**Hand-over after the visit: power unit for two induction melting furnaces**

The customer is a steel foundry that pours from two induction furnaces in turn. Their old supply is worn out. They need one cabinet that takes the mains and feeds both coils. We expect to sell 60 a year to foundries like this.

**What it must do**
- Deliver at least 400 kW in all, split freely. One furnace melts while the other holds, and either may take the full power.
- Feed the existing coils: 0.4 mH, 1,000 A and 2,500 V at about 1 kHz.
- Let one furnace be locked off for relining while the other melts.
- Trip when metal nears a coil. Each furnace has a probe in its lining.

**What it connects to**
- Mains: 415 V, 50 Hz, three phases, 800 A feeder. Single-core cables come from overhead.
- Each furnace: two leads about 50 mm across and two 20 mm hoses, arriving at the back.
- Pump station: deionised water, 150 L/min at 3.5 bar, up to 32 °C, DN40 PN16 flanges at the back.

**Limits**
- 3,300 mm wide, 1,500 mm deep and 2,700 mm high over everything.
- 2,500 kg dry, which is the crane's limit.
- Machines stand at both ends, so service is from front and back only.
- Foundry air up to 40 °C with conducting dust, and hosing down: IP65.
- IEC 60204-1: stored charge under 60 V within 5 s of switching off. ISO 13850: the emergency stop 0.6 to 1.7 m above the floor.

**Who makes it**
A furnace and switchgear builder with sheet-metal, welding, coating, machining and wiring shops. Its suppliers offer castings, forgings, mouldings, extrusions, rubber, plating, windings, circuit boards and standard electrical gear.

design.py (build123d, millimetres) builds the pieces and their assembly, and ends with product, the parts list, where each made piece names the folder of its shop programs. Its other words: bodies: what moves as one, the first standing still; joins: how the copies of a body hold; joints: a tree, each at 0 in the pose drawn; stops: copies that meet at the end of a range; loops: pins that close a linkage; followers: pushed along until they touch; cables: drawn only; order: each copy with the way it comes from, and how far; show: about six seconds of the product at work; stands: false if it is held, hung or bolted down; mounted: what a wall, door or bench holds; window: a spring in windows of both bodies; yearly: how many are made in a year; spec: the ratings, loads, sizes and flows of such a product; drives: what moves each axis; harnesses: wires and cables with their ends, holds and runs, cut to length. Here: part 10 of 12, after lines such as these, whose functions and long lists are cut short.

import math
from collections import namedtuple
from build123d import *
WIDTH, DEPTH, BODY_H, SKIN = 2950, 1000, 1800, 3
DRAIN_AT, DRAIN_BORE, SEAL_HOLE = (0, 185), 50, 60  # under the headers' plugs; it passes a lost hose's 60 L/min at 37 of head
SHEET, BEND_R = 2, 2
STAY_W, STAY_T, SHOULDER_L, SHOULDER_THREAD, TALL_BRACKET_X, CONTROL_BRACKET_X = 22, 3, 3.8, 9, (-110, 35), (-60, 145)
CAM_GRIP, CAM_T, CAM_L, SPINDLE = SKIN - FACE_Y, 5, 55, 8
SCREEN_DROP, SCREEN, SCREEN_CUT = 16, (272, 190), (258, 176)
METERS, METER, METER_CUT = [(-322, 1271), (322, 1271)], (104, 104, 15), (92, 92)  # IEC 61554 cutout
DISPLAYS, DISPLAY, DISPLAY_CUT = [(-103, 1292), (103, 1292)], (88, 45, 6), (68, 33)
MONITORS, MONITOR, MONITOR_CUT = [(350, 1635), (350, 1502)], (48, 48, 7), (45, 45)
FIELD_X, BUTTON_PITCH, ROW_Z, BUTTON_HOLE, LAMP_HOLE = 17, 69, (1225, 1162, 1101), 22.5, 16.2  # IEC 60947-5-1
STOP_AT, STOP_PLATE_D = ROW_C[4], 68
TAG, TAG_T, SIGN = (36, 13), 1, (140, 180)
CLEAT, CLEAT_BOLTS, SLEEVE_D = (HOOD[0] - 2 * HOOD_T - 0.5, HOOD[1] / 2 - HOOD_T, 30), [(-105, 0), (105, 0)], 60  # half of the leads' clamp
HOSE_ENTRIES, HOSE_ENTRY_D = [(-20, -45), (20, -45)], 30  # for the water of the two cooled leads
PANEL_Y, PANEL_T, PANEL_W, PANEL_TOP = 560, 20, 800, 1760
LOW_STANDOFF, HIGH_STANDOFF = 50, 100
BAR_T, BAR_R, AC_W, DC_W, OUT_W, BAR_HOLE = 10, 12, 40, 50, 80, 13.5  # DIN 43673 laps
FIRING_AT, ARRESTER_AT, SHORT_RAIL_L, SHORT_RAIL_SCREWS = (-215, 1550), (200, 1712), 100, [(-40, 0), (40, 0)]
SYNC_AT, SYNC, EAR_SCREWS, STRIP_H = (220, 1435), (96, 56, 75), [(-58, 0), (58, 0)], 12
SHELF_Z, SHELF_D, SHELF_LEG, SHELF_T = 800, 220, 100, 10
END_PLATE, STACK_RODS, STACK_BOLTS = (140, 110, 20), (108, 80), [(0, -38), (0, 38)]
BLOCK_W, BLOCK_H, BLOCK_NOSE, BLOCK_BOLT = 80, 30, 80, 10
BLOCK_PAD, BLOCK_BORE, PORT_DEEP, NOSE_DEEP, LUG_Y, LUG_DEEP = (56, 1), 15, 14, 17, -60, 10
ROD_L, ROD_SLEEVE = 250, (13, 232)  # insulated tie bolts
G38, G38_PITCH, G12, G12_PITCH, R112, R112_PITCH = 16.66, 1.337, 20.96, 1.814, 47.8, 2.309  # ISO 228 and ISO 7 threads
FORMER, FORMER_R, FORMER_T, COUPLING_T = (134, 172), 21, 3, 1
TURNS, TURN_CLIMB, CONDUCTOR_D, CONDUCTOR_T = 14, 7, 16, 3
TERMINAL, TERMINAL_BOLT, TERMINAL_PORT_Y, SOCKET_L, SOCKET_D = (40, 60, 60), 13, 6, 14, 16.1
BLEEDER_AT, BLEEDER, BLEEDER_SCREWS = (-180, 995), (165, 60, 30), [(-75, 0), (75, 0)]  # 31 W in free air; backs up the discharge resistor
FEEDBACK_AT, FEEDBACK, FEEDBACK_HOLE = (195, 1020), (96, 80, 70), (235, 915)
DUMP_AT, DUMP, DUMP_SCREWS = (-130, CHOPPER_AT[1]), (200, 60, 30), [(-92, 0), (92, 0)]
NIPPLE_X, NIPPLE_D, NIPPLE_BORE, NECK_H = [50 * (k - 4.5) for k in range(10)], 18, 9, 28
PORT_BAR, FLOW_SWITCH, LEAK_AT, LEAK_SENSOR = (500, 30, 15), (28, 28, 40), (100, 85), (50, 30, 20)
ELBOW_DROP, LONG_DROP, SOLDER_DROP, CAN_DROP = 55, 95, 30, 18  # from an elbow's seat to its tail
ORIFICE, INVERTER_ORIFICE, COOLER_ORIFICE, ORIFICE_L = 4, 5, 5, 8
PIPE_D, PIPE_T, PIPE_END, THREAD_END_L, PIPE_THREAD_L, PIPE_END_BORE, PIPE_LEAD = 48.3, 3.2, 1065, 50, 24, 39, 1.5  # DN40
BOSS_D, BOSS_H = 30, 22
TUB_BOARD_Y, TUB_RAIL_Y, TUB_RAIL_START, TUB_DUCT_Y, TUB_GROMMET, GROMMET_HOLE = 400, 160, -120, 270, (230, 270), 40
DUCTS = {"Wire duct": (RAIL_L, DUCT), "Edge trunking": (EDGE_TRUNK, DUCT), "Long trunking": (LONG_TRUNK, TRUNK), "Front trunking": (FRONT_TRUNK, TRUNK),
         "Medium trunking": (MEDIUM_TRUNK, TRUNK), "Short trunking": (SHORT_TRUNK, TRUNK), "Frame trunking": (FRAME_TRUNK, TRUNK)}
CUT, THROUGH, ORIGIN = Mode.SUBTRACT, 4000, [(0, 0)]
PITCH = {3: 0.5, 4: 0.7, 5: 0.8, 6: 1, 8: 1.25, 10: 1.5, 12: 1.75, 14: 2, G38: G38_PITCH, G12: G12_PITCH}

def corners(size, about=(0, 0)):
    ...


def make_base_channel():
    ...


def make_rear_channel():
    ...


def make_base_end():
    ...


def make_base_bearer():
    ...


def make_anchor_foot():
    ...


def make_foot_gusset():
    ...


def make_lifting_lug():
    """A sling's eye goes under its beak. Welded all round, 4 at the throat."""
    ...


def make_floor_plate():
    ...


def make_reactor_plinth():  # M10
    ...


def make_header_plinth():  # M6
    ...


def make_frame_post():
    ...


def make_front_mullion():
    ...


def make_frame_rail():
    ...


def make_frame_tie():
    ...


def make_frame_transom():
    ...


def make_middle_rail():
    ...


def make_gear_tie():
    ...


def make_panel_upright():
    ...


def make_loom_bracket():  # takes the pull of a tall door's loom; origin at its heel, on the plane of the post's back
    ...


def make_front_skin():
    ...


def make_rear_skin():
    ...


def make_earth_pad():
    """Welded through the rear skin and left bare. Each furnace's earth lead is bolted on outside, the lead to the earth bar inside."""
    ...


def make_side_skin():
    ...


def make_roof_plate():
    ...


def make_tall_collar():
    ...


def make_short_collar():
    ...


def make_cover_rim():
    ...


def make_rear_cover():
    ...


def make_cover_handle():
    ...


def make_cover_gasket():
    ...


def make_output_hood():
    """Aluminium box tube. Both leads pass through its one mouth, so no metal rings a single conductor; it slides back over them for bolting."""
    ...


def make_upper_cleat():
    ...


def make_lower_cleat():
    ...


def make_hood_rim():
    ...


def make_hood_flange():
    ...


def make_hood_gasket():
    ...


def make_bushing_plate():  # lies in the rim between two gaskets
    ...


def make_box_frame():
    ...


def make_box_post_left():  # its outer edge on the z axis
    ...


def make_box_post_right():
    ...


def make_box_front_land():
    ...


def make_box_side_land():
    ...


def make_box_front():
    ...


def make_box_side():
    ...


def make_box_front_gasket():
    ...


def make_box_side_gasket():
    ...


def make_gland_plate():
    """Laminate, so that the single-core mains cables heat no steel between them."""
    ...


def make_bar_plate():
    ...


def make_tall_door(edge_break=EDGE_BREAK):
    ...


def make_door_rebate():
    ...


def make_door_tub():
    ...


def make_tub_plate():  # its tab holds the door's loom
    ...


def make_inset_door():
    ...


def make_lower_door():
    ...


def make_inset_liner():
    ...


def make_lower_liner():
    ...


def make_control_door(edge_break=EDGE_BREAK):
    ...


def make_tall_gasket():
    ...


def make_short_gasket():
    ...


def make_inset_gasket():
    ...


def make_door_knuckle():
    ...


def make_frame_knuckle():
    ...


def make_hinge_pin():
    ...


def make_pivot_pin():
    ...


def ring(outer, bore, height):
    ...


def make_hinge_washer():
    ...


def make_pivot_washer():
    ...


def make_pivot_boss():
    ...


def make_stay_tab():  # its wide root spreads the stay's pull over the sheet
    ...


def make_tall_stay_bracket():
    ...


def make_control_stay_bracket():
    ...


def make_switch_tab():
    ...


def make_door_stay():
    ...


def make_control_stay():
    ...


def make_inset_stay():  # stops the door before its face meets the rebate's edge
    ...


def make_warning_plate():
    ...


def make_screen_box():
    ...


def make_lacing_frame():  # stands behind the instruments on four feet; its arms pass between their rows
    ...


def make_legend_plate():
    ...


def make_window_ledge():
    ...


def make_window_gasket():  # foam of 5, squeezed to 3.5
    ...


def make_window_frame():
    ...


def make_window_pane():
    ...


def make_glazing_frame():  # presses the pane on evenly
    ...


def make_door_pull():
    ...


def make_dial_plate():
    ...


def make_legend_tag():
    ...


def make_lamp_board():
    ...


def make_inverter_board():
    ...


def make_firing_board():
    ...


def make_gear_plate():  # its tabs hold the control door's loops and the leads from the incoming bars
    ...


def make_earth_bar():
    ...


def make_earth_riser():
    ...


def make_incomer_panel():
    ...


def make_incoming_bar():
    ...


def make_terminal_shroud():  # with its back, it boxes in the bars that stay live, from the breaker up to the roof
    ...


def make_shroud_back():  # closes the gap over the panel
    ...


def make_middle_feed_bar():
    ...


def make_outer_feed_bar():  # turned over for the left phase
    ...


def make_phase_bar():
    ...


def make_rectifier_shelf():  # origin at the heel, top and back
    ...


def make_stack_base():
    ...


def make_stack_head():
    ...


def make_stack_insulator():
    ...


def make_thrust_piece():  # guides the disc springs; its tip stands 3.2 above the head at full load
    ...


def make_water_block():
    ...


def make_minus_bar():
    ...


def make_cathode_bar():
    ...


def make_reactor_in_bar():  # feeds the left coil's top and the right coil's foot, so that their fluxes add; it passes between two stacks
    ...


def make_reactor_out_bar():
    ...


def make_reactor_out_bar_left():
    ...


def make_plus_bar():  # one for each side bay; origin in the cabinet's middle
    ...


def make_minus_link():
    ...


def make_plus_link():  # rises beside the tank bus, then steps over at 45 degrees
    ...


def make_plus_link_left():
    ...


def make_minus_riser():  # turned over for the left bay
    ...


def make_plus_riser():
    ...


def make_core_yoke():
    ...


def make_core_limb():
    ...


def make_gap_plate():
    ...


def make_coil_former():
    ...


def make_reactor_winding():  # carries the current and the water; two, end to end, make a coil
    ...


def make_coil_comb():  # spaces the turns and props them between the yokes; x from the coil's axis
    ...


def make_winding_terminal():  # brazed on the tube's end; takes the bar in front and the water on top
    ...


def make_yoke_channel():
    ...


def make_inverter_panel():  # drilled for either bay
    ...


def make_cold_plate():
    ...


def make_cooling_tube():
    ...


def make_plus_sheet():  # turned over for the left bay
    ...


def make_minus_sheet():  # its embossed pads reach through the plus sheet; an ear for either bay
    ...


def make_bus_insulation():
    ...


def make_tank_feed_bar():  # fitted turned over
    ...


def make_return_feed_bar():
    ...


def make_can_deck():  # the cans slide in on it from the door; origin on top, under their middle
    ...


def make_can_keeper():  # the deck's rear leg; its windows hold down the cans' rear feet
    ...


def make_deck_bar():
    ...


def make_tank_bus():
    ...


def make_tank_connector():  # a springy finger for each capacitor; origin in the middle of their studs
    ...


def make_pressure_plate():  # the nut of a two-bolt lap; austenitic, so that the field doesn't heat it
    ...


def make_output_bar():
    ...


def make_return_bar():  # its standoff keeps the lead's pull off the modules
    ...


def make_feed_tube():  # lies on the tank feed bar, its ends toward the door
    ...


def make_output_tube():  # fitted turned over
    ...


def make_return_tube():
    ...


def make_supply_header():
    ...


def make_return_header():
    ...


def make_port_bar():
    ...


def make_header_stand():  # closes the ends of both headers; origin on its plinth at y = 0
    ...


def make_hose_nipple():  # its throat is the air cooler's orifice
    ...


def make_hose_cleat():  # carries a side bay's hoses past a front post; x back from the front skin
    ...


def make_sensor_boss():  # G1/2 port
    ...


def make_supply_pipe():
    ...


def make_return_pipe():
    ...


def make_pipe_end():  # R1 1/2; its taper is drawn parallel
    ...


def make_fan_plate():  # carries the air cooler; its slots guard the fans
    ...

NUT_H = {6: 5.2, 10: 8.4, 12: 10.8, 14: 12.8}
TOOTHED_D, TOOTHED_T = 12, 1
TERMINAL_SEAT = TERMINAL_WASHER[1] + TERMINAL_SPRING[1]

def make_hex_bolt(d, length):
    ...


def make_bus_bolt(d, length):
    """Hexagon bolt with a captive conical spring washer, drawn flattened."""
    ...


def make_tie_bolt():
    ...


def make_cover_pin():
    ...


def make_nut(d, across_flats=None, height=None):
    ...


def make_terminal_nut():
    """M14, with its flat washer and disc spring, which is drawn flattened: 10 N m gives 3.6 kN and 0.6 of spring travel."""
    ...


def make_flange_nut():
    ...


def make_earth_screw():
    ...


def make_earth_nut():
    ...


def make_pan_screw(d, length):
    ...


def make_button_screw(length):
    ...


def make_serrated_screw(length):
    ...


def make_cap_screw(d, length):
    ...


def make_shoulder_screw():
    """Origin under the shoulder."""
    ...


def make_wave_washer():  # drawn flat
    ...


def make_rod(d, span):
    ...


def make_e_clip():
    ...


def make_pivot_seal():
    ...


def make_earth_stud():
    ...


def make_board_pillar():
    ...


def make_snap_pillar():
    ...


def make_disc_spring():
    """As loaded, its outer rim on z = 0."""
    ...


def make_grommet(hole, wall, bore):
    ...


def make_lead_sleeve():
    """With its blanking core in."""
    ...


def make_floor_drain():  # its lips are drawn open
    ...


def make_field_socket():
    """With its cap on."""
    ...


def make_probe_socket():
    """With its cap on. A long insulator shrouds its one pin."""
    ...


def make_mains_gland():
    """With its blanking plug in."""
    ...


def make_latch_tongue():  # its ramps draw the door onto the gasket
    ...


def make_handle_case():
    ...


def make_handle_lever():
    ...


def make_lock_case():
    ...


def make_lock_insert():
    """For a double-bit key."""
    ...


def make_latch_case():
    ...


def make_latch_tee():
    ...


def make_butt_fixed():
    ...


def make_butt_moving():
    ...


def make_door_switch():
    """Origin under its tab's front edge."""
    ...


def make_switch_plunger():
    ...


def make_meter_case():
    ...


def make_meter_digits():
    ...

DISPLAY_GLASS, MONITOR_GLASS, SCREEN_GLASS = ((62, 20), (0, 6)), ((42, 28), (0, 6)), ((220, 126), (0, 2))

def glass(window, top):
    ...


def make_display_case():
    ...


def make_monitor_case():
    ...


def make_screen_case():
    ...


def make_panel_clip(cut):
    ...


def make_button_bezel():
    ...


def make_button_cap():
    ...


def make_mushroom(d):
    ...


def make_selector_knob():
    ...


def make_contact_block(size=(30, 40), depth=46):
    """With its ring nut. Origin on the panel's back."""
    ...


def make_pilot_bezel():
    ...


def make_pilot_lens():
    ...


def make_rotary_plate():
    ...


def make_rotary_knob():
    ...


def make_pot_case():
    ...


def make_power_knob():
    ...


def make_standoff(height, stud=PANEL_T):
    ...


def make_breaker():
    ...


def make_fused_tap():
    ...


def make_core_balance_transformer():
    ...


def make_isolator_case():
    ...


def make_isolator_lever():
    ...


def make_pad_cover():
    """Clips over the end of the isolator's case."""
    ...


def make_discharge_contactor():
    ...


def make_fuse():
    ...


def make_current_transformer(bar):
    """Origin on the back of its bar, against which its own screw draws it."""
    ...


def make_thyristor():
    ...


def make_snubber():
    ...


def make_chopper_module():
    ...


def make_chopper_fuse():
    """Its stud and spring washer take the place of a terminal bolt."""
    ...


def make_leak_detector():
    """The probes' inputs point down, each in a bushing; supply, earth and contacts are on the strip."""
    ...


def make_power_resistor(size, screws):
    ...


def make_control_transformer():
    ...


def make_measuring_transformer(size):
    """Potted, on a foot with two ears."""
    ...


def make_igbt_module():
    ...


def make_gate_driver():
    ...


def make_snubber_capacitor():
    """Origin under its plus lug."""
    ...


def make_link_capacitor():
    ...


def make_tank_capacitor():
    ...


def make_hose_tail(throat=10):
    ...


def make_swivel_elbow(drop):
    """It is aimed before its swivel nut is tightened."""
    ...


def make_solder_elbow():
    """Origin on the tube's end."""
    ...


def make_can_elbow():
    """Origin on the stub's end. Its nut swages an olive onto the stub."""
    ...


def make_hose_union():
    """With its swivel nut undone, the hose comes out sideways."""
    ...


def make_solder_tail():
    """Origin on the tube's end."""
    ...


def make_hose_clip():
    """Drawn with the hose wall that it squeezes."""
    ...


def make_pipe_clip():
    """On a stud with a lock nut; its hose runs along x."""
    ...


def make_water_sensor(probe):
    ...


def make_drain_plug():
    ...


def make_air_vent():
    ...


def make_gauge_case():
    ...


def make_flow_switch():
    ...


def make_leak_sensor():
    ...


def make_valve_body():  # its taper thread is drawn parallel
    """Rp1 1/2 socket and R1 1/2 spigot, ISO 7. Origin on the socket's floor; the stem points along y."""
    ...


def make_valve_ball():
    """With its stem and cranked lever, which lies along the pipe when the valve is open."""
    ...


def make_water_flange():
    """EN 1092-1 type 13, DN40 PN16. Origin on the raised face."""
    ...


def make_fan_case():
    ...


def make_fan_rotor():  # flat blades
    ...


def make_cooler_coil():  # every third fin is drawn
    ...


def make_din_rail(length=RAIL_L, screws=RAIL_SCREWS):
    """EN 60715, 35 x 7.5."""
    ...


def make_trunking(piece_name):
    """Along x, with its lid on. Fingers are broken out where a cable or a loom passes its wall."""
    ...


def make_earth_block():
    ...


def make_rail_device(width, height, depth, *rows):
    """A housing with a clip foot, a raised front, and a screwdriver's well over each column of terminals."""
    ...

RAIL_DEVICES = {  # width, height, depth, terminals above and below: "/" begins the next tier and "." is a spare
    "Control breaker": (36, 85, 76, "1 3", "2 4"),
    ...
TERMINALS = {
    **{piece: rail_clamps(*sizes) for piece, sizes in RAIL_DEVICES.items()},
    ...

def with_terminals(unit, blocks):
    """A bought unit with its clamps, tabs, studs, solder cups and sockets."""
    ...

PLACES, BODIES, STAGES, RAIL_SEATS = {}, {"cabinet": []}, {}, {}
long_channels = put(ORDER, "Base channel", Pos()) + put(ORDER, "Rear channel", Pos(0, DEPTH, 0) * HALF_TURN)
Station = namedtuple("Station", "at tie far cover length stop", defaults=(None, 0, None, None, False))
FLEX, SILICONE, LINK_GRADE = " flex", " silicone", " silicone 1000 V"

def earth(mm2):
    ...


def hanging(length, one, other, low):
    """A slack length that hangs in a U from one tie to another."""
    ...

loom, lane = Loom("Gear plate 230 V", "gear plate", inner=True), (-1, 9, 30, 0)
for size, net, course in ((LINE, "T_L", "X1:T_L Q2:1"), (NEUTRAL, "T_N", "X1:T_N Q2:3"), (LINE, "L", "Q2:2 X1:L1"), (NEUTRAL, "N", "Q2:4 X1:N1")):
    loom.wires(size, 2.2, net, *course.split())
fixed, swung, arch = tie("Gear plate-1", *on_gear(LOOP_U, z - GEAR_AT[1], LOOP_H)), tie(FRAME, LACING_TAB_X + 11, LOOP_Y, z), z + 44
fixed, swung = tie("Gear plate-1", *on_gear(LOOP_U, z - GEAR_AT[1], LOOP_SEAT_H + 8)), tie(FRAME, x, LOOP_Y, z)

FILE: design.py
loom.wires(earth(2.5) + FLEX, 0, "PE", "recess:1", "window:1")
loom.link("recess:1", "window:1", *hanging(190, Station(fixed), Station(swung), swung[2] - 80)[1:-1])
loom.finish()


# ======== Materials, finishes and bought units

S235, DC01, STAINLESS, ALUMINIUM = "mild steel S235", "steel DC01", "stainless steel 304", "aluminium 5052-H32"
COPPER, G10 = "copper ETP", "G10 laminate"
FOAM = "foam"  # soft closed-cell EPDM, ASTM D1056 2A0: 14 kPa at most at 25% squeeze, so that the latches shut by hand
ORANGE, GREY, BLACK, ZINC, AMBER = "#fa5400 paint", "#2e3b46 paint", "black paint", "zinc steel", "#c8902c plastic"
HANDLE = "cabinet lever handle lock 156 x 28, quarter turn with detents, 8 square"
LOCK, TEE = "quarter-turn lock 22, double bit, IP65", "quarter-turn T-handle latch 16"
BUTT, INTERLOCK = "butt hinge 55 x 40, rear fixing", "plunger door switch 24 V, two contacts, spring return, with 5 m of cable"
TOUCHSCREEN, POWER_METER = "touchscreen 10.1 inch 24 V 10 W", "three-line power meter, cutout 92, 24 V"
FREQUENCY_METER, WATER_MONITOR = "panel frequency display, cutout 68 x 33, 24 V", "water temperature and flow indicator 48 x 48, 24 V"
BUTTON, EMERGENCY = "pushbutton switch 22 mm, spring return", "emergency stop switch 22 mm, latching, twist to release"
SELECTOR, PILOT = "selector switch 22 mm, 3 positions with detents", "LED pilot lamp 16 mm 24 V"
ISOLATOR, POT = "rotary switch operator 64 x 64, red on yellow, with detents", "wirewound potentiometer 10 kilohm, 300 degrees"
GAUGE, AXIAL_FAN = "pressure gauge 63, 0 to 10 bar, G1/2, with sealing ring", "axial fan 225 x 225 x 80 with external-rotor motor, 230 V 64 W, 2550 rpm"
BALL_VALVE = "full-bore ball valve DN40 PN40, R1 1/2 male and female, PTFE seats, with lever"
DISCONNECTOR = "enclosed DC switch-disconnector, 2 poles, 1000 V 1000 A, snap action with detents, padlockable lever, an auxiliary contact on each side"


def made(folder, material, finish, **more):
    return {"folder": folder, "material": material, "finish": finish, **more}


def bought(name, *facts):
    return {"bought": name, **dict(zip(("finish", "material", "grams", "threads"), facts))}


def male(d, start, end, at=ORIGIN, pitch=None):
    return [{"male": True, "d": d, "pitch": pitch or PITCH[d], "from": [x, y, start], "to": [x, y, end]} for x, y in at]


def female(*sizes, **more):
    return [{**thread, "male": False} for thread in male(*sizes, **more)]


def bus_bolt(d, length):
    return bought(f"hexagon bolt M{d} x {length} 8.8 with captive conical spring washer, DIN 6900-5", ZINC, "steel", round(d * d * (length + 3 * d) / 160), male(d, 0, -length))


def serrated_screw(length):
    return bought(f"flanged button head screw M6 x {length}, serrated under the head", ZINC, "steel", 4, male(6, 0, -length))


def bought_standoff(height, stud=PANEL_T):
    return bought(f"busbar standoff insulator {height} high, M10 insert and M10 x {stud} stud", "#b3261e plastic", "BMC", 2 * height + 30, male(10, 0, -stud) + female(10, height, height - 20))


def port_fitting(name, grams):
    return bought(f"{name} with sealing ring and ear clip", "stainless steel", STAINLESS, grams, male(G38, 0, -10, pitch=G38_PITCH))


def bought_trunking(piece):
    length, (width, height) = DUCTS[piece]
    return bought(f"slotted wiring duct {width} x {height} with lid, {length} long, backed with acrylic foam tape", "#7f9cc4 plastic", "PVC", length * height // 160)


BLOCK_THREADS = [{"male": False, "d": G38, "pitch": G38_PITCH, "from": [s * BLOCK_W / 2, 0, 0], "to": [s * (BLOCK_W / 2 - PORT_DEEP), 0, 0]} for s in (-1, 1)]
SPINDLE_THREAD, BARREL_THREAD = female(6, 0.2 - CAM_GRIP - CAM_T, 9 - CAM_GRIP), male(22, 0, -20, pitch=1)
PORT_SCREW = male(G12, 0, -14)


def placed(piece, shape):
    if any(block.by != "board" for block in TERMINALS.get(piece, ())):
        shape = with_terminals(shape, TERMINALS[piece])
    return [place * shape for place in PLACES[piece]]


if __name__ == "__main__":
    assembly = Compound(children=[
        *placed("Base channel", make_base_channel()),  # Base channel
        *placed("Rear channel", make_rear_channel()),  # Rear channel
        *placed("Base end", make_base_end()),  # Base end
        *placed("Base bearer", make_base_bearer()),  # Base bearer
        *placed("Anchor foot", make_anchor_foot()),  # Anchor foot
        *placed("Foot gusset", make_foot_gusset()),  # Foot gusset
        *placed("Lifting lug", make_lifting_lug()),  # Lifting lug
        *placed("Floor plate", make_floor_plate()),  # Floor plate
        *placed("Reactor plinth", make_reactor_plinth()),  # Reactor plinth
        *placed("Header plinth", make_header_plinth()),  # Header plinth
        *placed("Can deck", make_can_deck()),  # Can deck
        *placed("Can keeper", make_can_keeper()),  # Can keeper
        *placed("Deck bar", make_deck_bar()),  # Deck bar
        *placed("Frame post", make_frame_post()),  # Frame post
        *placed("Front mullion", make_front_mullion()),  # Front mullion
        *placed("Frame rail", make_frame_rail()),  # Frame rail

        *placed("Middle rail", make_middle_rail()),  # Middle rail
        *placed("Frame tie", make_frame_tie()),  # Frame tie
        *placed("Gear tie", make_gear_tie()),  # Gear tie
        *placed("Frame transom", make_frame_transom()),  # Frame transom
        *placed("Panel upright", make_panel_upright()),  # Panel upright
        *placed("Front skin", make_front_skin()),  # Front skin
        *placed("Rear skin", make_rear_skin()),  # Rear skin
        *placed("Earth pad", make_earth_pad()),  # Earth pad
        *placed("Side skin", make_side_skin()),  # Side skin
        *placed("Roof plate", make_roof_plate()),  # Roof plate
        *placed("Tall collar", make_tall_collar()),  # Tall collar
        *placed("Short collar", make_short_collar()),  # Short collar
        *placed("Frame knuckle", make_frame_knuckle()),  # Frame knuckle
        *placed("Stay tab", make_stay_tab()),  # Stay tab
        *placed("Switch tab", make_switch_tab()),  # Switch tab
        *placed("Cover rim", make_cover_rim()),  # Cover rim
        *placed("Rear cover", make_rear_cover()),  # Rear cover
        *placed("Cover handle", make_cover_handle()),  # Cover handle
        *placed("Hood rim", make_hood_rim()),  # Hood rim
        *placed("Hood flange", make_hood_flange()),  # Hood flange
        *placed("Output hood", make_output_hood()),  # Output hood
        *placed("Upper cleat", make_upper_cleat()),  # Upper cleat
        *placed("Lower cleat", make_lower_cleat()),  # Lower cleat
        *placed("Box frame", make_box_frame()),  # Box frame
        *placed("Box post left", make_box_post_left()),  # Box post left
        *placed("Box post right", make_box_post_right()),  # Box post right
        *placed("Box front land", make_box_front_land()),  # Box front land
        *placed("Box side land", make_box_side_land()),  # Box side land
        *placed("Door knuckle", make_door_knuckle()),  # Door knuckle
        *placed("Pivot boss", make_pivot_boss()),  # Pivot boss
        *placed("Door tab", make_stay_tab()),  # Door tab
        *placed("Tall stay bracket", make_tall_stay_bracket()),  # Tall stay bracket
        *placed("Control stay bracket", make_control_stay_bracket()),  # Control stay bracket
        *placed("Box front", make_box_front()),  # Box front
        *placed("Box side", make_box_side()),  # Box side
        *placed("Tall door", make_tall_door()),  # Tall door
        *placed("Door rebate", make_door_rebate()),  # Door rebate
        *placed("Door tub", make_door_tub()),  # Door tub
        *placed("Tub plate", make_tub_plate()),  # Tub plate
        *placed("Inset door", make_inset_door()),  # Inset door
        *placed("Lower door", make_lower_door()),  # Lower door
        *placed("Inset liner", make_inset_liner()),  # Inset liner
        *placed("Lower liner", make_lower_liner()),  # Lower liner
        *placed("Control door", make_control_door()),  # Control door
        *placed("Screen box", make_screen_box()),  # Screen box
        *placed("Window ledge", make_window_ledge()),  # Window ledge
        *placed("Window frame", make_window_frame()),  # Window frame
        *placed("Glazing frame", make_glazing_frame()),  # Glazing frame
        *placed("Tall gasket", make_tall_gasket()),  # Tall gasket
        *placed("Short gasket", make_short_gasket()),  # Short gasket
        *placed("Inset gasket", make_inset_gasket()),  # Inset gasket
        *placed("Window gasket", make_window_gasket()),  # Window gasket
        *placed("Cover gasket", make_cover_gasket()),  # Cover gasket
        *placed("Hood gasket", make_hood_gasket()),  # Hood gasket
        *placed("Box front gasket", make_box_front_gasket()),  # Box front gasket
        *placed("Box side gasket", make_box_side_gasket()),  # Box side gasket
        *placed("Hinge pin", make_hinge_pin()),  # Hinge pin
        *placed("Pivot pin", make_pivot_pin()),  # Pivot pin
        *placed("Door pull", make_door_pull()),  # Door pull
        *placed("Hinge washer", make_hinge_washer()),  # Hinge washer
        *placed("Pivot washer", make_pivot_washer()),  # Pivot washer
        *placed("Door stay", make_door_stay()),  # Door stay
        *placed("Control stay", make_control_stay()),  # Control stay
        *placed("Inset stay", make_inset_stay()),  # Inset stay
        *placed("Rectifier shelf", make_rectifier_shelf()),  # Rectifier shelf
        *placed("Stack base", make_stack_base()),  # Stack base
        *placed("Stack head", make_stack_head()),  # Stack head
        *placed("Thrust piece", make_thrust_piece()),  # Thrust piece
        *placed("Yoke channel", make_yoke_channel()),  # Yoke channel
        *placed("Gear plate", make_gear_plate()),  # Gear plate
        *placed("Fan plate", make_fan_plate()),  # Fan plate
        *placed("Warning plate", make_warning_plate()),  # Warning plate
        *placed("Legend plate", make_legend_plate()),  # Legend plate
        *placed("Dial plate", make_dial_plate()),  # Dial plate
        *placed("Legend tag", make_legend_tag()),  # Legend tag
        *placed("Window pane", make_window_pane()),  # Window pane
        *placed("Terminal shroud", make_terminal_shroud()),  # Terminal shroud
        *placed("Shroud back", make_shroud_back()),  # Shroud back
        *placed("Lamp board", make_lamp_board()),  # Lamp board
        *placed("Inverter board", make_inverter_board()),  # Inverter board
        *placed("Firing board", make_firing_board()),  # Firing board
        *placed("Gland plate", make_gland_plate()),  # Gland plate
        *placed("Bar plate", make_bar_plate()),  # Bar plate
        *placed("Bushing plate", make_bushing_plate()),  # Bushing plate
        *placed("Incomer panel", make_incomer_panel()),  # Incomer panel
        *placed("Inverter panel", make_inverter_panel()),  # Inverter panel
        *placed("Stack insulator", make_stack_insulator()),  # Stack insulator
        *placed("Gap plate", make_gap_plate()),  # Gap plate
        *placed("Bus insulation", make_bus_insulation()),  # Bus insulation
        *placed("Coil former", make_coil_former()),  # Coil former
        *placed("Coil comb", make_coil_comb()),  # Coil comb
        *placed("Hose cleat", make_hose_cleat()),  # Hose cleat
        *placed("Earth bar", make_earth_bar()),  # Earth bar
        *placed("Earth riser", make_earth_riser()),  # Earth riser
        *placed("Incoming bar", make_incoming_bar()),  # Incoming bar
        *placed("Middle feed bar", make_middle_feed_bar()),  # Middle feed bar
        *placed("Outer feed bar", make_outer_feed_bar()),  # Outer feed bar
        *placed("Phase bar", make_phase_bar()),  # Phase bar
        *placed("Minus bar", make_minus_bar()),  # Minus bar
        *placed("Cathode bar", make_cathode_bar()),  # Cathode bar
        *placed("Reactor in bar", make_reactor_in_bar()),  # Reactor in bar
        *placed("Reactor out bar", make_reactor_out_bar()),  # Reactor out bar
        *placed("Reactor out bar left", make_reactor_out_bar_left()),  # Reactor out bar left
        *placed("Plus bar", make_plus_bar()),  # Plus bar
        *placed("Minus link", make_minus_link()),  # Minus link
        *placed("Plus link", make_plus_link()),  # Plus link
        *placed("Plus link left", make_plus_link_left()),  # Plus link left
        *placed("Minus riser", make_minus_riser()),  # Minus riser
        *placed("Plus riser", make_plus_riser()),  # Plus riser
        *placed("Winding terminal", make_winding_terminal()),  # Winding terminal
        *placed("Plus sheet", make_plus_sheet()),  # Plus sheet
        *placed("Minus sheet", make_minus_sheet()),  # Minus sheet
        *placed("Tank feed bar", make_tank_feed_bar()),  # Tank feed bar
        *placed("Return feed bar", make_return_feed_bar()),  # Return feed bar
        *placed("Tank bus", make_tank_bus()),  # Tank bus
        *placed("Tank connector", make_tank_connector()),  # Tank connector
        *placed("Output bar", make_output_bar()),  # Output bar
        *placed("Return bar", make_return_bar()),  # Return bar
        *placed("Pressure plate", make_pressure_plate()),  # Pressure plate
        *placed("Water block", make_water_block()),  # Water block
        *placed("Cooling tube", make_cooling_tube()),  # Cooling tube
        *placed("Feed tube", make_feed_tube()),  # Feed tube
        *placed("Output tube", make_output_tube()),  # Output tube
        *placed("Return tube", make_return_tube()),  # Return tube
        *placed("Loom bracket", make_loom_bracket()),  # Loom bracket
        *placed("Lacing frame", make_lacing_frame()),  # Lacing frame
        *placed("Core yoke", make_core_yoke()),  # Core yoke
        *placed("Core limb", make_core_limb()),  # Core limb
        *placed("Reactor winding", make_reactor_winding()),  # Reactor winding
        *placed("Cold plate", make_cold_plate()),  # Cold plate
        *placed("Supply header", make_supply_header()),  # Supply header
        *placed("Return header", make_return_header()),  # Return header
        *placed("Header stand", make_header_stand()),  # Header stand
        *placed("Hose nipple", make_hose_nipple()),  # Hose nipple
        *placed("Sensor boss", make_sensor_boss()),  # Sensor boss
        *placed("Port bar", make_port_bar()),  # Port bar
        *placed("Supply pipe", make_supply_pipe()),  # Supply pipe
        *placed("Return pipe", make_return_pipe()),  # Return pipe
        *placed("Pipe end", make_pipe_end()),  # Pipe end
        *placed("Bolt M10x20", make_hex_bolt(10, 20)),  # Bolt M10x20
        *placed("Tie bolt", make_tie_bolt()),  # Tie bolt
        *placed("Cleat bolt", make_hex_bolt(8, 100)),  # Cleat bolt
        *placed("Bolt M12x200", make_hex_bolt(12, 200)),  # Bolt M12x200
        *placed("Bolt M12x450", make_hex_bolt(12, 450)),  # Bolt M12x450
        *placed("Bus bolt M8x16", make_bus_bolt(8, 16)),  # Bus bolt M8x16
        *placed("Bus bolt M8x25", make_bus_bolt(8, 25)),  # Bus bolt M8x25
        *placed("Bus bolt M10x16", make_bus_bolt(10, 16)),  # Bus bolt M10x16
        *placed("Bus bolt M10x20", make_bus_bolt(10, 20)),  # Bus bolt M10x20
        *placed("Bus bolt M10x25", make_bus_bolt(10, 25)),  # Bus bolt M10x25
        *placed("Tap bolt", make_bus_bolt(10, 25)),  # Tap bolt
        *placed("Bus bolt M10x30", make_bus_bolt(10, 30)),  # Bus bolt M10x30
        *placed("Bus bolt M10x35", make_bus_bolt(10, 35)),  # Bus bolt M10x35
        *placed("Bus bolt M12x25", make_bus_bolt(12, 25)),  # Bus bolt M12x25
        *placed("Bus bolt M12x35", make_bus_bolt(12, 35)),  # Bus bolt M12x35
        *placed("Earth screw M6x10", make_earth_screw()),  # Earth screw M6x10
        *placed("Earth nut M6", make_earth_nut()),  # Earth nut M6
        *placed("Nut M12", make_nut(12)),  # Nut M12
        *placed("Nut M14", make_terminal_nut()),  # Nut M14
        *placed("Pan screw M3x8", make_pan_screw(3, 8)),  # Pan screw M3x8
        *placed("Pan screw M4x6", make_pan_screw(4, 6)),  # Pan screw M4x6
        *placed("Pan screw M4x8", make_pan_screw(4, 8)),  # Pan screw M4x8
        *placed("Pan screw M4x10", make_pan_screw(4, 10)),  # Pan screw M4x10
        *placed("Pan screw M4x12", make_pan_screw(4, 12)),  # Pan screw M4x12
        *placed("Pan screw M4x20", make_pan_screw(4, 20)),  # Pan screw M4x20
        *placed("Pan screw M5x10", make_pan_screw(5, 10)),  # Pan screw M5x10
        *placed("Button screw M6x12", make_button_screw(12)),  # Button screw M6x12
        *placed("Serrated screw M6x8", make_serrated_screw(8)),  # Serrated screw M6x8
        *placed("Serrated screw M6x10", make_serrated_screw(10)),  # Serrated screw M6x10
        *placed("Serrated screw M6x16", make_serrated_screw(16)),  # Serrated screw M6x16
        *placed("Cap screw M4x90", make_cap_screw(4, 90)),  # Cap screw M4x90
        *placed("Cap screw M5x16", make_cap_screw(5, 16)),  # Cap screw M5x16
        *placed("Cap screw M6x16", make_cap_screw(6, 16)),  # Cap screw M6x16
        *placed("Cap screw M6x30", make_cap_screw(6, 30)),  # Cap screw M6x30
        *placed("Cap screw M6x100", make_cap_screw(6, 100)),  # Cap screw M6x100
        *placed("Set screw M4x16", make_rod(4, (-16, 0))),  # Set screw M4x16
        *placed("Thin nut M10", make_nut(10, 16, 5)),  # Thin nut M10
        *placed("E-clip", make_e_clip()),  # E-clip
        *placed("Pivot seal", make_pivot_seal()),  # Pivot seal
        *placed("Flange nut M12", make_flange_nut()),  # Flange nut M12
        *placed("Lock nut M16", make_nut(16, 19, 4)),  # Lock nut M16
        *placed("Lock nut M22", make_nut(22, 27, 5)),  # Lock nut M22
        *placed("Lock nut M50", make_nut(50, 58, 8)),  # Lock nut M50
        *placed("Shoulder screw", make_shoulder_screw()),  # Shoulder screw
        *placed("Wave washer", make_wave_washer()),  # Wave washer
        *placed("Earth stud", make_earth_stud()),  # Earth stud
        *placed("Cover pin", make_cover_pin()),  # Cover pin
        *placed("Board pillar", make_board_pillar()),  # Board pillar
        *placed("Snap pillar", make_snap_pillar()),  # Snap pillar
        *placed("Cable grommet", make_grommet(GROMMET_HOLE, SHEET, 32)),  # Cable grommet
        *placed("Pipe grommet", make_grommet(SEAL_HOLE, SKIN, PIPE_D)),  # Pipe grommet
        *placed("Floor drain", make_floor_drain()),  # Floor drain
        *placed("Lead sleeve", make_lead_sleeve()),  # Lead sleeve
        *placed("Hose grommet", make_grommet(HOSE_ENTRY_D, CLEAT[2], 0)),  # Hose grommet
        *placed("Mains gland", make_mains_gland()),  # Mains gland
        *placed("Field socket", make_field_socket()),  # Field socket
        *placed("Probe socket", make_probe_socket()),  # Probe socket
        *placed("Latch tongue", make_latch_tongue()),  # Latch tongue
        *placed("Handle case", make_handle_case()),  # Handle case
        *placed("Handle lever", make_handle_lever()),  # Handle lever
        *placed("Lock case", make_lock_case()),  # Lock case
        *placed("Lock insert", make_lock_insert()),  # Lock insert
        *placed("Latch case", make_latch_case()),  # Latch case
        *placed("Latch tee", make_latch_tee()),  # Latch tee
        *placed("Butt fixed", make_butt_fixed()),  # Butt fixed
        *placed("Butt moving", make_butt_moving()),  # Butt moving
        *placed("Door switch", make_door_switch()),  # Door switch
        *placed("Switch plunger", make_switch_plunger()),  # Switch plunger
        *placed("Screen case", make_screen_case()),  # Screen case
        *placed("Screen glass", glass(SCREEN_GLASS, 5)),  # Screen glass
        *placed("Meter case", make_meter_case()),  # Meter case
        *placed("Meter digits", make_meter_digits()),  # Meter digits
        *placed("Display case", make_display_case()),  # Display case
        *placed("Display glass", glass(DISPLAY_GLASS, DISPLAY[2])),  # Display glass
        *placed("Monitor case", make_monitor_case()),  # Monitor case
        *placed("Monitor glass", glass(MONITOR_GLASS, MONITOR[2])),  # Monitor glass
        *placed("Screen clip", make_panel_clip(SCREEN_CUT)),  # Screen clip
        *placed("Meter clip", make_panel_clip(METER_CUT)),  # Meter clip
        *placed("Display clip", make_panel_clip(DISPLAY_CUT)),  # Display clip
        *placed("Monitor clip", make_panel_clip(MONITOR_CUT)),  # Monitor clip
        *placed("Button bezel", make_button_bezel()),  # Button bezel
        *placed("Green cap", make_button_cap()),  # Green cap
        *placed("Red cap", make_button_cap()),  # Red cap
        *placed("Yellow cap", make_button_cap()),  # Yellow cap
        *placed("Black cap", make_button_cap()),  # Black cap
        *placed("Trip head", make_mushroom(29)),  # Trip head
        *placed("Stop bezel", make_button_bezel()),  # Stop bezel
        *placed("Stop head", make_mushroom(32)),  # Stop head
        *placed("Stop plate", ring(STOP_PLATE_D, BUTTON_HOLE, TAG_T)),  # Stop plate
        *placed("Selector bezel", make_button_bezel()),  # Selector bezel
        *placed("Selector knob", make_selector_knob()),  # Selector knob
        *placed("Contact block", make_contact_block()),  # Contact block
        *placed("Stop contacts", make_contact_block()),  # Stop contacts
        *placed("Pilot bezel", make_pilot_bezel()),  # Pilot bezel
        *placed("Pilot lens", make_pilot_lens()),  # Pilot lens
        *placed("Rotary plate", make_rotary_plate()),  # Rotary plate
        *placed("Rotary knob", make_rotary_knob()),  # Rotary knob
        *placed("Rotary contacts", make_contact_block((48, 48), 62)),  # Rotary contacts
        *placed("Potentiometer", make_pot_case()),  # Potentiometer
        *placed("Potentiometer shaft", make_rod(6, (-14.9, 25))),  # Potentiometer shaft
        *placed("Power knob", make_power_knob()),  # Power knob
        *placed("Low standoff", make_standoff(LOW_STANDOFF)),  # Low standoff
        *placed("Shelf standoff", make_standoff(LOW_STANDOFF, SHELF_T)),  # Shelf standoff
        *placed("High standoff", make_standoff(HIGH_STANDOFF)),  # High standoff
        *placed("Breaker", make_breaker()),  # Breaker
        *placed("Fused tap", make_fused_tap()),  # Fused tap
        *placed("Core-balance transformer", make_core_balance_transformer()),  # Core-balance transformer
        *placed("Isolator case", make_isolator_case()),  # Isolator case
        *placed("Isolator lever", make_isolator_lever()),  # Isolator lever
        *placed("Pad cover", make_pad_cover()),  # Pad cover
        *placed("Fuse", make_fuse()),  # Fuse
        *placed("Line transformer", make_current_transformer(AC_W)),  # Line transformer
        *placed("Output transformer", make_current_transformer(OUT_W)),  # Output transformer
        *placed("Thyristor", make_thyristor()),  # Thyristor
        *placed("Disc spring", make_disc_spring()),  # Disc spring
        *placed("Snubber", make_snubber()),  # Snubber
        *placed("Bleed resistor", make_power_resistor(BLEEDER, BLEEDER_SCREWS)),  # Bleed resistor
        *placed("Discharge resistor", make_power_resistor(BLEEDER, BLEEDER_SCREWS)),  # Discharge resistor
        *placed("Discharge contactor", make_discharge_contactor()),  # Discharge contactor
        *placed("Chopper module", make_chopper_module()),  # Chopper module
        *placed("Chopper fuse", make_chopper_fuse()),  # Chopper fuse
        *placed("Ground-leak detector", make_leak_detector()),  # Ground-leak detector
        *placed("Dump resistor", make_power_resistor(DUMP, DUMP_SCREWS)),  # Dump resistor
        *placed("Control transformer", make_control_transformer()),  # Control transformer
        *placed("Sync transformer", make_measuring_transformer(SYNC)),  # Sync transformer
        *placed("Feedback transformer", make_measuring_transformer(FEEDBACK)),  # Feedback transformer
        *placed("IGBT module", make_igbt_module()),  # IGBT module
        *placed("Gate driver", make_gate_driver()),  # Gate driver
        *placed("Link capacitor", make_link_capacitor()),  # Link capacitor
        *placed("Snubber capacitor", make_snubber_capacitor()),  # Snubber capacitor
        *placed("Tank capacitor", make_tank_capacitor()),  # Tank capacitor
        *placed("Hose tail", make_hose_tail()),  # Hose tail
        *placed("Branch orifice", make_hose_tail(ORIFICE)),  # Branch orifice
        *placed("Inverter orifice", make_hose_tail(INVERTER_ORIFICE)),  # Inverter orifice
        *placed("Swivel elbow", make_swivel_elbow(ELBOW_DROP)),  # Swivel elbow
        *placed("Long elbow", make_swivel_elbow(LONG_DROP)),  # Long elbow
        *placed("Solder elbow", make_solder_elbow()),  # Solder elbow
        *placed("Can elbow", make_can_elbow()),  # Can elbow
        *placed("Pipe clip", make_pipe_clip()),  # Pipe clip
        *placed("Hose union", make_hose_union()),  # Hose union
        *placed("Solder tail", make_solder_tail()),  # Solder tail
        *placed("Hose clip", make_hose_clip()),  # Hose clip
        *placed("Winding coupling", ring(CONDUCTOR_D + 2 * COUPLING_T, SOCKET_D, 2 * SOCKET_L)),  # Winding coupling
        *placed("Pressure sensor", make_water_sensor(16)),  # Pressure sensor
        *placed("Flow sensor", make_water_sensor(45)),  # Flow sensor
        *placed("Flow switch", make_flow_switch()),  # Flow switch
        *placed("Leak sensor", make_leak_sensor()),  # Leak sensor
        *placed("Gauge case", make_gauge_case()),  # Gauge case
        *placed("Air vent", make_air_vent()),  # Air vent
        *placed("Drain plug", make_drain_plug()),  # Drain plug
        *placed("Valve body", make_valve_body()),  # Valve body
        *placed("Valve ball", make_valve_ball()),  # Valve ball
        *placed("Water flange", make_water_flange()),  # Water flange
        *placed("Fan case", make_fan_case()),  # Fan case
        *placed("Fan rotor", make_fan_rotor()),  # Fan rotor
        *placed("Cooler coil", make_cooler_coil()),  # Cooler coil
        *placed("DIN rail", make_din_rail()),  # DIN rail
        *placed("Short rail", make_din_rail(SHORT_RAIL_L, SHORT_RAIL_SCREWS)),  # Short rail
        *placed("Wire duct", make_trunking("Wire duct")),  # Wire duct
        *placed("Long trunking", make_trunking("Long trunking")),  # Long trunking
        *placed("Front trunking", make_trunking("Front trunking")),  # Front trunking
        *placed("Edge trunking", make_trunking("Edge trunking")),  # Edge trunking
        *placed("Medium trunking", make_trunking("Medium trunking")),  # Medium trunking
        *placed("Short trunking", make_trunking("Short trunking")),  # Short trunking
        *placed("Frame trunking", make_trunking("Frame trunking")),  # Frame trunking
        *placed("Earth block", make_earth_block()),  # Earth block
        *placed("Control breaker", make_rail_device(*RAIL_DEVICES["Control breaker"])),  # Control breaker
        *placed("Surge arrester", make_rail_device(*RAIL_DEVICES["Surge arrester"])),  # Surge arrester
        *placed("Leakage relay", make_rail_device(*RAIL_DEVICES["Leakage relay"])),  # Leakage relay
        *placed("Voltage transducer", make_rail_device(*RAIL_DEVICES["Voltage transducer"])),  # Voltage transducer
        *placed("Power supply", make_rail_device(*RAIL_DEVICES["Power supply"])),  # Power supply
        *placed("Fuse module", make_rail_device(*RAIL_DEVICES["Fuse module"])),  # Fuse module
        *placed("Controller", make_rail_device(*RAIL_DEVICES["Controller"])),  # Controller
        *placed("Input module", make_rail_device(*RAIL_DEVICES["Input module"])),  # Input module
        *placed("Analogue module", make_rail_device(*RAIL_DEVICES["Analogue module"])),  # Analogue module
        *placed("Safety relay", make_rail_device(*RAIL_DEVICES["Safety relay"])),  # Safety relay
        *placed("Breaker relay", make_rail_device(*RAIL_DEVICES["Breaker relay"])),  # Breaker relay
        *placed("Terminal strip", make_rail_device(*RAIL_DEVICES["Terminal strip"])),  # Terminal strip
        *placed("Signal strip", make_rail_device(*RAIL_DEVICES["Signal strip"])),  # Signal strip
        *placed("Gate supply", make_rail_device(*RAIL_DEVICES["Gate supply"])),  # Gate supply
        *placed("Air thermostat", make_rail_device(*RAIL_DEVICES["Air thermostat"])),  # Air thermostat
    ])

product = {
    "name": "Induction melting power unit, 450 kW, two outputs",
    "yearly": 60,
    "pieces": {
        "Base channel": made("base_channel", S235, BLACK),
        "Rear channel": made("rear_channel", S235, BLACK),
        "Base end": made("base_end", S235, BLACK),
        "Base bearer": made("base_bearer", S235, BLACK),
        "Anchor foot": made("anchor_foot", S235, BLACK),
        "Foot gusset": made("foot_gusset", S235, BLACK),
        "Lifting lug": made("lifting_lug", S235, BLACK),
        "Floor plate": made("floor_plate", S235, GREY),
        "Reactor plinth": made("reactor_plinth", S235, GREY),
        "Header plinth": made("header_plinth", S235, GREY),
        "Can deck": made("can_deck", S235, GREY),
        "Can keeper": made("can_keeper", S235, GREY),
        "Deck bar": made("deck_bar", S235, GREY),
        "Frame post": made("frame_post", S235, GREY),
        "Front mullion": made("front_mullion", S235, GREY),
        "Frame rail": made("frame_rail", S235, GREY),

        "Middle rail": made("middle_rail", S235, GREY),
        "Frame tie": made("frame_tie", S235, GREY),
        "Gear tie": made("gear_tie", S235, GREY),
        "Frame transom": made("frame_transom", S235, GREY),
        "Panel upright": made("panel_upright", S235, GREY),
        "Front skin": made("front_skin", S235, GREY),
        "Rear skin": made("rear_skin", S235, GREY),
        "Side skin": made("side_skin", S235, GREY),
        "Roof plate": made("roof_plate", S235, GREY),
        "Tall collar": made("tall_collar", S235, GREY),
        "Short collar": made("short_collar", S235, GREY),
        "Frame knuckle": made("frame_knuckle", S235, GREY),
        "Stay tab": made("stay_tab", S235, GREY),
        "Switch tab": made("switch_tab", S235, GREY),
        "Cover rim": made("cover_rim", S235, GREY),
        "Rear cover": made("rear_cover", S235, GREY),
        "Cover handle": made("cover_handle", S235, GREY),
        "Hood rim": made("hood_rim", S235, GREY),
        "Hood flange": made("hood_flange", ALUMINIUM, GREY),
        "Output hood": made("output_hood", "aluminium 6063-T6", GREY),
        "Upper cleat": made("upper_cleat", G10, AMBER),
        "Lower cleat": made("lower_cleat", G10, AMBER),
        "Box frame": made("box_frame", S235, GREY),
        "Box post left": made("box_post_left", S235, GREY),
        "Box post right": made("box_post_right", S235, GREY),
        "Box front land": made("box_front_land", S235, GREY),
        "Box side land": made("box_side_land", S235, GREY),
        "Door knuckle": made("door_knuckle", S235, ORANGE),
        "Pivot boss": made("pivot_boss", S235, ORANGE),
        "Door tab": made("stay_tab", S235, ORANGE),
        "Tall stay bracket": made("tall_stay_bracket", S235, ORANGE),
        "Control stay bracket": made("control_stay_bracket", S235, ORANGE),
        "Box front": made("box_front", S235, ORANGE),
        "Box side": made("box_side", S235, ORANGE),
        "Tall door": made("tall_door", DC01, ORANGE),
        "Door rebate": made("door_rebate", DC01, ORANGE),
        "Door tub": made("door_tub", DC01, ORANGE),
        "Tub plate": made("tub_plate", S235, ORANGE),
        "Inset door": made("inset_door", DC01, ORANGE),
        "Lower door": made("lower_door", DC01, ORANGE),
        "Inset liner": made("inset_liner", DC01, ORANGE),
        "Lower liner": made("lower_liner", DC01, ORANGE),
        "Control door": made("control_door", DC01, ORANGE),
        "Screen box": made("screen_box", DC01, ORANGE),
        "Window ledge": made("window_ledge", DC01, ORANGE),
        "Window frame": made("window_frame", DC01, ORANGE),
        "Glazing frame": made("glazing_frame", S235, ORANGE),
        "Tall gasket": made("tall_gasket", FOAM, "black rubber"),
        "Short gasket": made("short_gasket", FOAM, "black rubber"),
        "Inset gasket": made("inset_gasket", FOAM, "black rubber"),
        "Window gasket": made("window_gasket", FOAM, "black rubber"),
        "Cover gasket": made("cover_gasket", FOAM, "black rubber"),
        "Hood gasket": made("hood_gasket", FOAM, "black rubber"),
        "Box front gasket": made("box_front_gasket", FOAM, "black rubber"),
        "Box side gasket": made("box_side_gasket", FOAM, "black rubber"),
        "Hinge pin": made("hinge_pin", STAINLESS, "stainless steel"),
        "Pivot pin": made("pivot_pin", STAINLESS, "stainless steel"),
        "Door pull": made("door_pull", STAINLESS, "stainless steel"),
        "Hinge washer": made("hinge_washer", "brass C260", "brass"),
        "Pivot washer": made("pivot_washer", "brass C360", "brass"),
        "Door stay": made("door_stay", S235, ZINC),
        "Control stay": made("control_stay", S235, ZINC),
        "Inset stay": made("inset_stay", S235, ZINC),
        "Rectifier shelf": made("rectifier_shelf", S235, ZINC),
        "Stack base": made("stack_base", S235, ZINC, threads=female(10, END_PLATE[2], 0, corners(STACK_RODS) + STACK_BOLTS)),
        "Stack head": made("stack_head", S235, ZINC),
        "Thrust piece": made("thrust_piece", S235, ZINC),
        "Yoke channel": made("yoke_channel", S235, ZINC),
        "Gear plate": made("gear_plate", S235, ZINC),
        "Fan plate": made("fan_plate", "galvanised steel DX51D", ZINC),
        "Warning plate": made("warning_plate", ALUMINIUM, "#e8e6e0 paint"),
        "Legend plate": made("legend_plate", ALUMINIUM, "#e8e6e0 paint"),
        "Dial plate": made("dial_plate", ALUMINIUM, BLACK),
        "Legend tag": made("legend_tag", ALUMINIUM, BLACK),
        "Window pane": made("window_pane", "PC", "clear"),
        "Terminal shroud": made("terminal_shroud", "PC", "clear"),
        "Shroud back": made("shroud_back", "PC", "clear"),
        "Lamp board": made("lamp_board", "FR4", "green plastic"),
        "Inverter board": made("inverter_board", "FR4", "green plastic"),
        "Firing board": made("firing_board", "FR4", "green plastic"),
        "Gland plate": made("gland_plate", G10, "#23262a plastic"),
        "Bar plate": made("bar_plate", G10, AMBER),
        "Bushing plate": made("bushing_plate", G10, AMBER),
        "Incomer panel": made("incomer_panel", G10, AMBER),
        "Inverter panel": made("inverter_panel", G10, AMBER),
        "Stack insulator": made("stack_insulator", G10, AMBER),
        "Gap plate": made("gap_plate", G10, AMBER),
        "Bus insulation": made("bus_insulation", G10, AMBER),
        "Coil former": made("coil_former", "insulation winding", AMBER),
        "Coil comb": made("coil_comb", G10, AMBER),
        "Hose cleat": made("hose_cleat", G10, AMBER),
        "Earth bar": made("earth_bar", COPPER, "copper"),
        "Earth riser": made("earth_riser", COPPER, "copper"),
        "Incoming bar": made("incoming_bar", COPPER, "copper"),
        "Middle feed bar": made("middle_feed_bar", COPPER, "copper"),
        "Outer feed bar": made("outer_feed_bar", COPPER, "copper"),
        "Phase bar": made("phase_bar", COPPER, "copper"),
        "Minus bar": made("minus_bar", COPPER, "copper"),
        "Cathode bar": made("cathode_bar", COPPER, "copper"),
        "Reactor in bar": made("reactor_in_bar", COPPER, "copper"),
        "Reactor out bar": made("reactor_out_bar", COPPER, "copper"),
        "Reactor out bar left": made("reactor_out_bar_left", COPPER, "copper"),
        "Plus bar": made("plus_bar", COPPER, "copper"),
        "Minus link": made("minus_link", COPPER, "copper"),
        "Plus link": made("plus_link", COPPER, "copper"),
        "Plus link left": made("plus_link_left", COPPER, "copper"),
        "Minus riser": made("minus_riser", COPPER, "copper"),
        "Plus riser": made("plus_riser", COPPER, "copper"),
        "Winding terminal": made("winding_terminal", COPPER, "copper"),
        "Plus sheet": made("plus_sheet", COPPER, "copper"),
        "Minus sheet": made("minus_sheet", COPPER, "copper"),
        "Tank feed bar": made("tank_feed_bar", COPPER, "copper"),
        "Return feed bar": made("return_feed_bar", COPPER, "copper"),
        "Tank bus": made("tank_bus", COPPER, "copper"),
        "Tank connector": made("tank_connector", COPPER, "copper"),
        "Output bar": made("output_bar", COPPER, "copper"),
        "Return bar": made("return_bar", COPPER, "copper"),
        "Pressure plate": made("pressure_plate", STAINLESS, "stainless steel"),
        "Water block": made("water_block", COPPER, "nickel", threads=BLOCK_THREADS),
        "Cooling tube": made("cooling_tube", "copper", "copper"),
        "Core yoke": made("core_yoke", "electrical steel M400-50A", BLACK),
        "Core limb": made("core_limb", "electrical steel M400-50A", BLACK),
        "Reactor winding": made("reactor_winding", "copper", "#1f7a45 paint"),
        "Cold plate": made("cold_plate", "aluminium 6061-T6", "aluminium"),
        "Supply header": made("supply_header", STAINLESS, "stainless steel"),
        "Return header": made("return_header", STAINLESS, "stainless steel"),
        "Header stand": made("header_stand", STAINLESS, "stainless steel"),
        "Hose nipple": made("hose_nipple", STAINLESS, "stainless steel"),
        "Sensor boss": made("sensor_boss", STAINLESS, "stainless steel", threads=female(G12, BOSS_H, 0, pitch=G12_PITCH)),
        "Port bar": made("port_bar", STAINLESS, "stainless steel", threads=female(G38, PORT_BAR[2], 0, [(x, 0) for x in NIPPLE_X], G38_PITCH)),
        "Supply pipe": made("supply_pipe", STAINLESS, "stainless steel"),
        "Return pipe": made("return_pipe", STAINLESS, "stainless steel"),
        "Pipe end": made("pipe_end", STAINLESS, "stainless steel", threads=male(R112, THREAD_END_L, THREAD_END_L - PIPE_THREAD_L, pitch=R112_PITCH)),
        "Earth pad": made("earth_pad", STAINLESS, "stainless steel"),
        "Feed tube": made("feed_tube", "copper", "copper"),
        "Output tube": made("output_tube", "copper", "copper"),
        "Return tube": made("return_tube", "copper", "copper"),
        "Loom bracket": made("loom_bracket", S235, GREY),
        "Lacing frame": made("lacing_frame", S235, ORANGE),
        "Bolt M10x20": bought("ISO4017 M10x20"),
        "Tie bolt": bought("insulated clamp bolt M10 x 250 8.8, with glass-epoxy sleeve and washer", ZINC, "steel", 200, male(10, -ROD_SLEEVE[1], -ROD_L)),
        "Cleat bolt": bought("hexagon bolt M8 x 100 A4-70, non-magnetic", "stainless steel", "stainless steel 316", 45, male(8, 0, -100)),
        "Bolt M12x200": bought("ISO4017 M12x200"),
        "Bolt M12x450": bought("hexagon bolt DIN 601 M12 x 450", ZINC, "steel", 415, male(12, -401, -450)),
        "Bus bolt M8x16": bus_bolt(8, 16),
        "Bus bolt M8x25": bus_bolt(8, 25),
        "Bus bolt M10x16": bus_bolt(10, 16),
        "Bus bolt M10x20": bus_bolt(10, 20),
        "Bus bolt M10x25": bus_bolt(10, 25),
        "Tap bolt": bought("busbar voltage tap bolt M10 x 25 8.8 with captive conical spring washer, and a stud M4 with lock nut on its head", ZINC, "steel", 38, male(10, 0, -25)),
        "Bus bolt M10x30": bus_bolt(10, 30),
        "Bus bolt M10x35": bus_bolt(10, 35),
        "Bus bolt M12x25": bus_bolt(12, 25),
        "Bus bolt M12x35": bus_bolt(12, 35),
        "Earth screw M6x10": bought("hexagon screw M6 x 10 with captive toothed lock washer, DIN 6900-4", ZINC, "steel", 5, male(6, 0, -9)),
        "Earth nut M6": bought("hexagon nut M6 with captive toothed lock washer", ZINC, "steel", 3, female(6, 0, TOOTHED_T + NUT_H[6])),
        "Nut M12": bought("ISO4032 M12"),
        "Nut M14": bought("brass terminal nut M14 with captive disc spring 28 x 1.5 and flat washer 32 x 2.5", "brass", "brass", 45, female(14, TERMINAL_SEAT, TERMINAL_SEAT + NUT_H[14])),
        "Pan screw M3x8": bought("ISO7045 M3x8"),
        "Pan screw M4x6": bought("ISO7045 M4x6"),
        "Pan screw M4x8": bought("ISO7045 M4x8"),
        "Pan screw M4x10": bought("ISO7045 M4x10"),
        "Pan screw M4x12": bought("ISO7045 M4x12"),
        "Pan screw M4x20": bought("ISO7045 M4x20"),
        "Pan screw M5x10": bought("ISO7045 M5x10"),
        "Button screw M6x12": bought("ISO7380 M6x12", ZINC),
        "Serrated screw M6x8": serrated_screw(8),
        "Serrated screw M6x10": serrated_screw(10),
        "Serrated screw M6x16": serrated_screw(16),
        "Cap screw M4x90": bought("ISO4762 M4x90"),
        "Cap screw M5x16": bought("ISO4762 M5x16"),
        "Cap screw M6x16": bought("ISO4762 M6x16"),
        "Cap screw M6x30": bought("ISO4762 M6x30"),
        "Cap screw M6x100": bought("ISO4762 M6x100"),
        "Set screw M4x16": bought("ISO4026 M4x16"),
        "Thin nut M10": bought("ISO4035 M10x0.75"),
        "E-clip": bought("DIN6799 6"),
        "Pivot seal": bought("ORING 5.5x1.5"),
        "Flange nut M12": bought("flange nut DIN 6923 M12", ZINC, "steel", 20, female(12, 0, 12)),
        "Lock nut M16": bought("lock nut M16 x 1", ZINC, "steel", 4, female(16, 0, 4, pitch=1)),
        "Lock nut M22": bought("lock nut M22 x 1.5", ZINC, "steel", 10, female(22, 0, 5, pitch=1.5)),
        "Lock nut M50": bought("gland lock nut M50 x 1.5", "black plastic", "PA6", 9, female(50, 0, 8, pitch=1.5)),
        "Shoulder screw": bought("slotted shoulder screw M6, form DIN 923, shoulder 8 x 3.8, with locking patch", ZINC, "steel", 6, male(6, 0, -SHOULDER_THREAD)),
        "Wave washer": bought("DIN137 M8"),
        "Earth stud": bought("flanged earthing weld stud M6 x 12", "copper", S235, 6, male(6, 3, 15)),
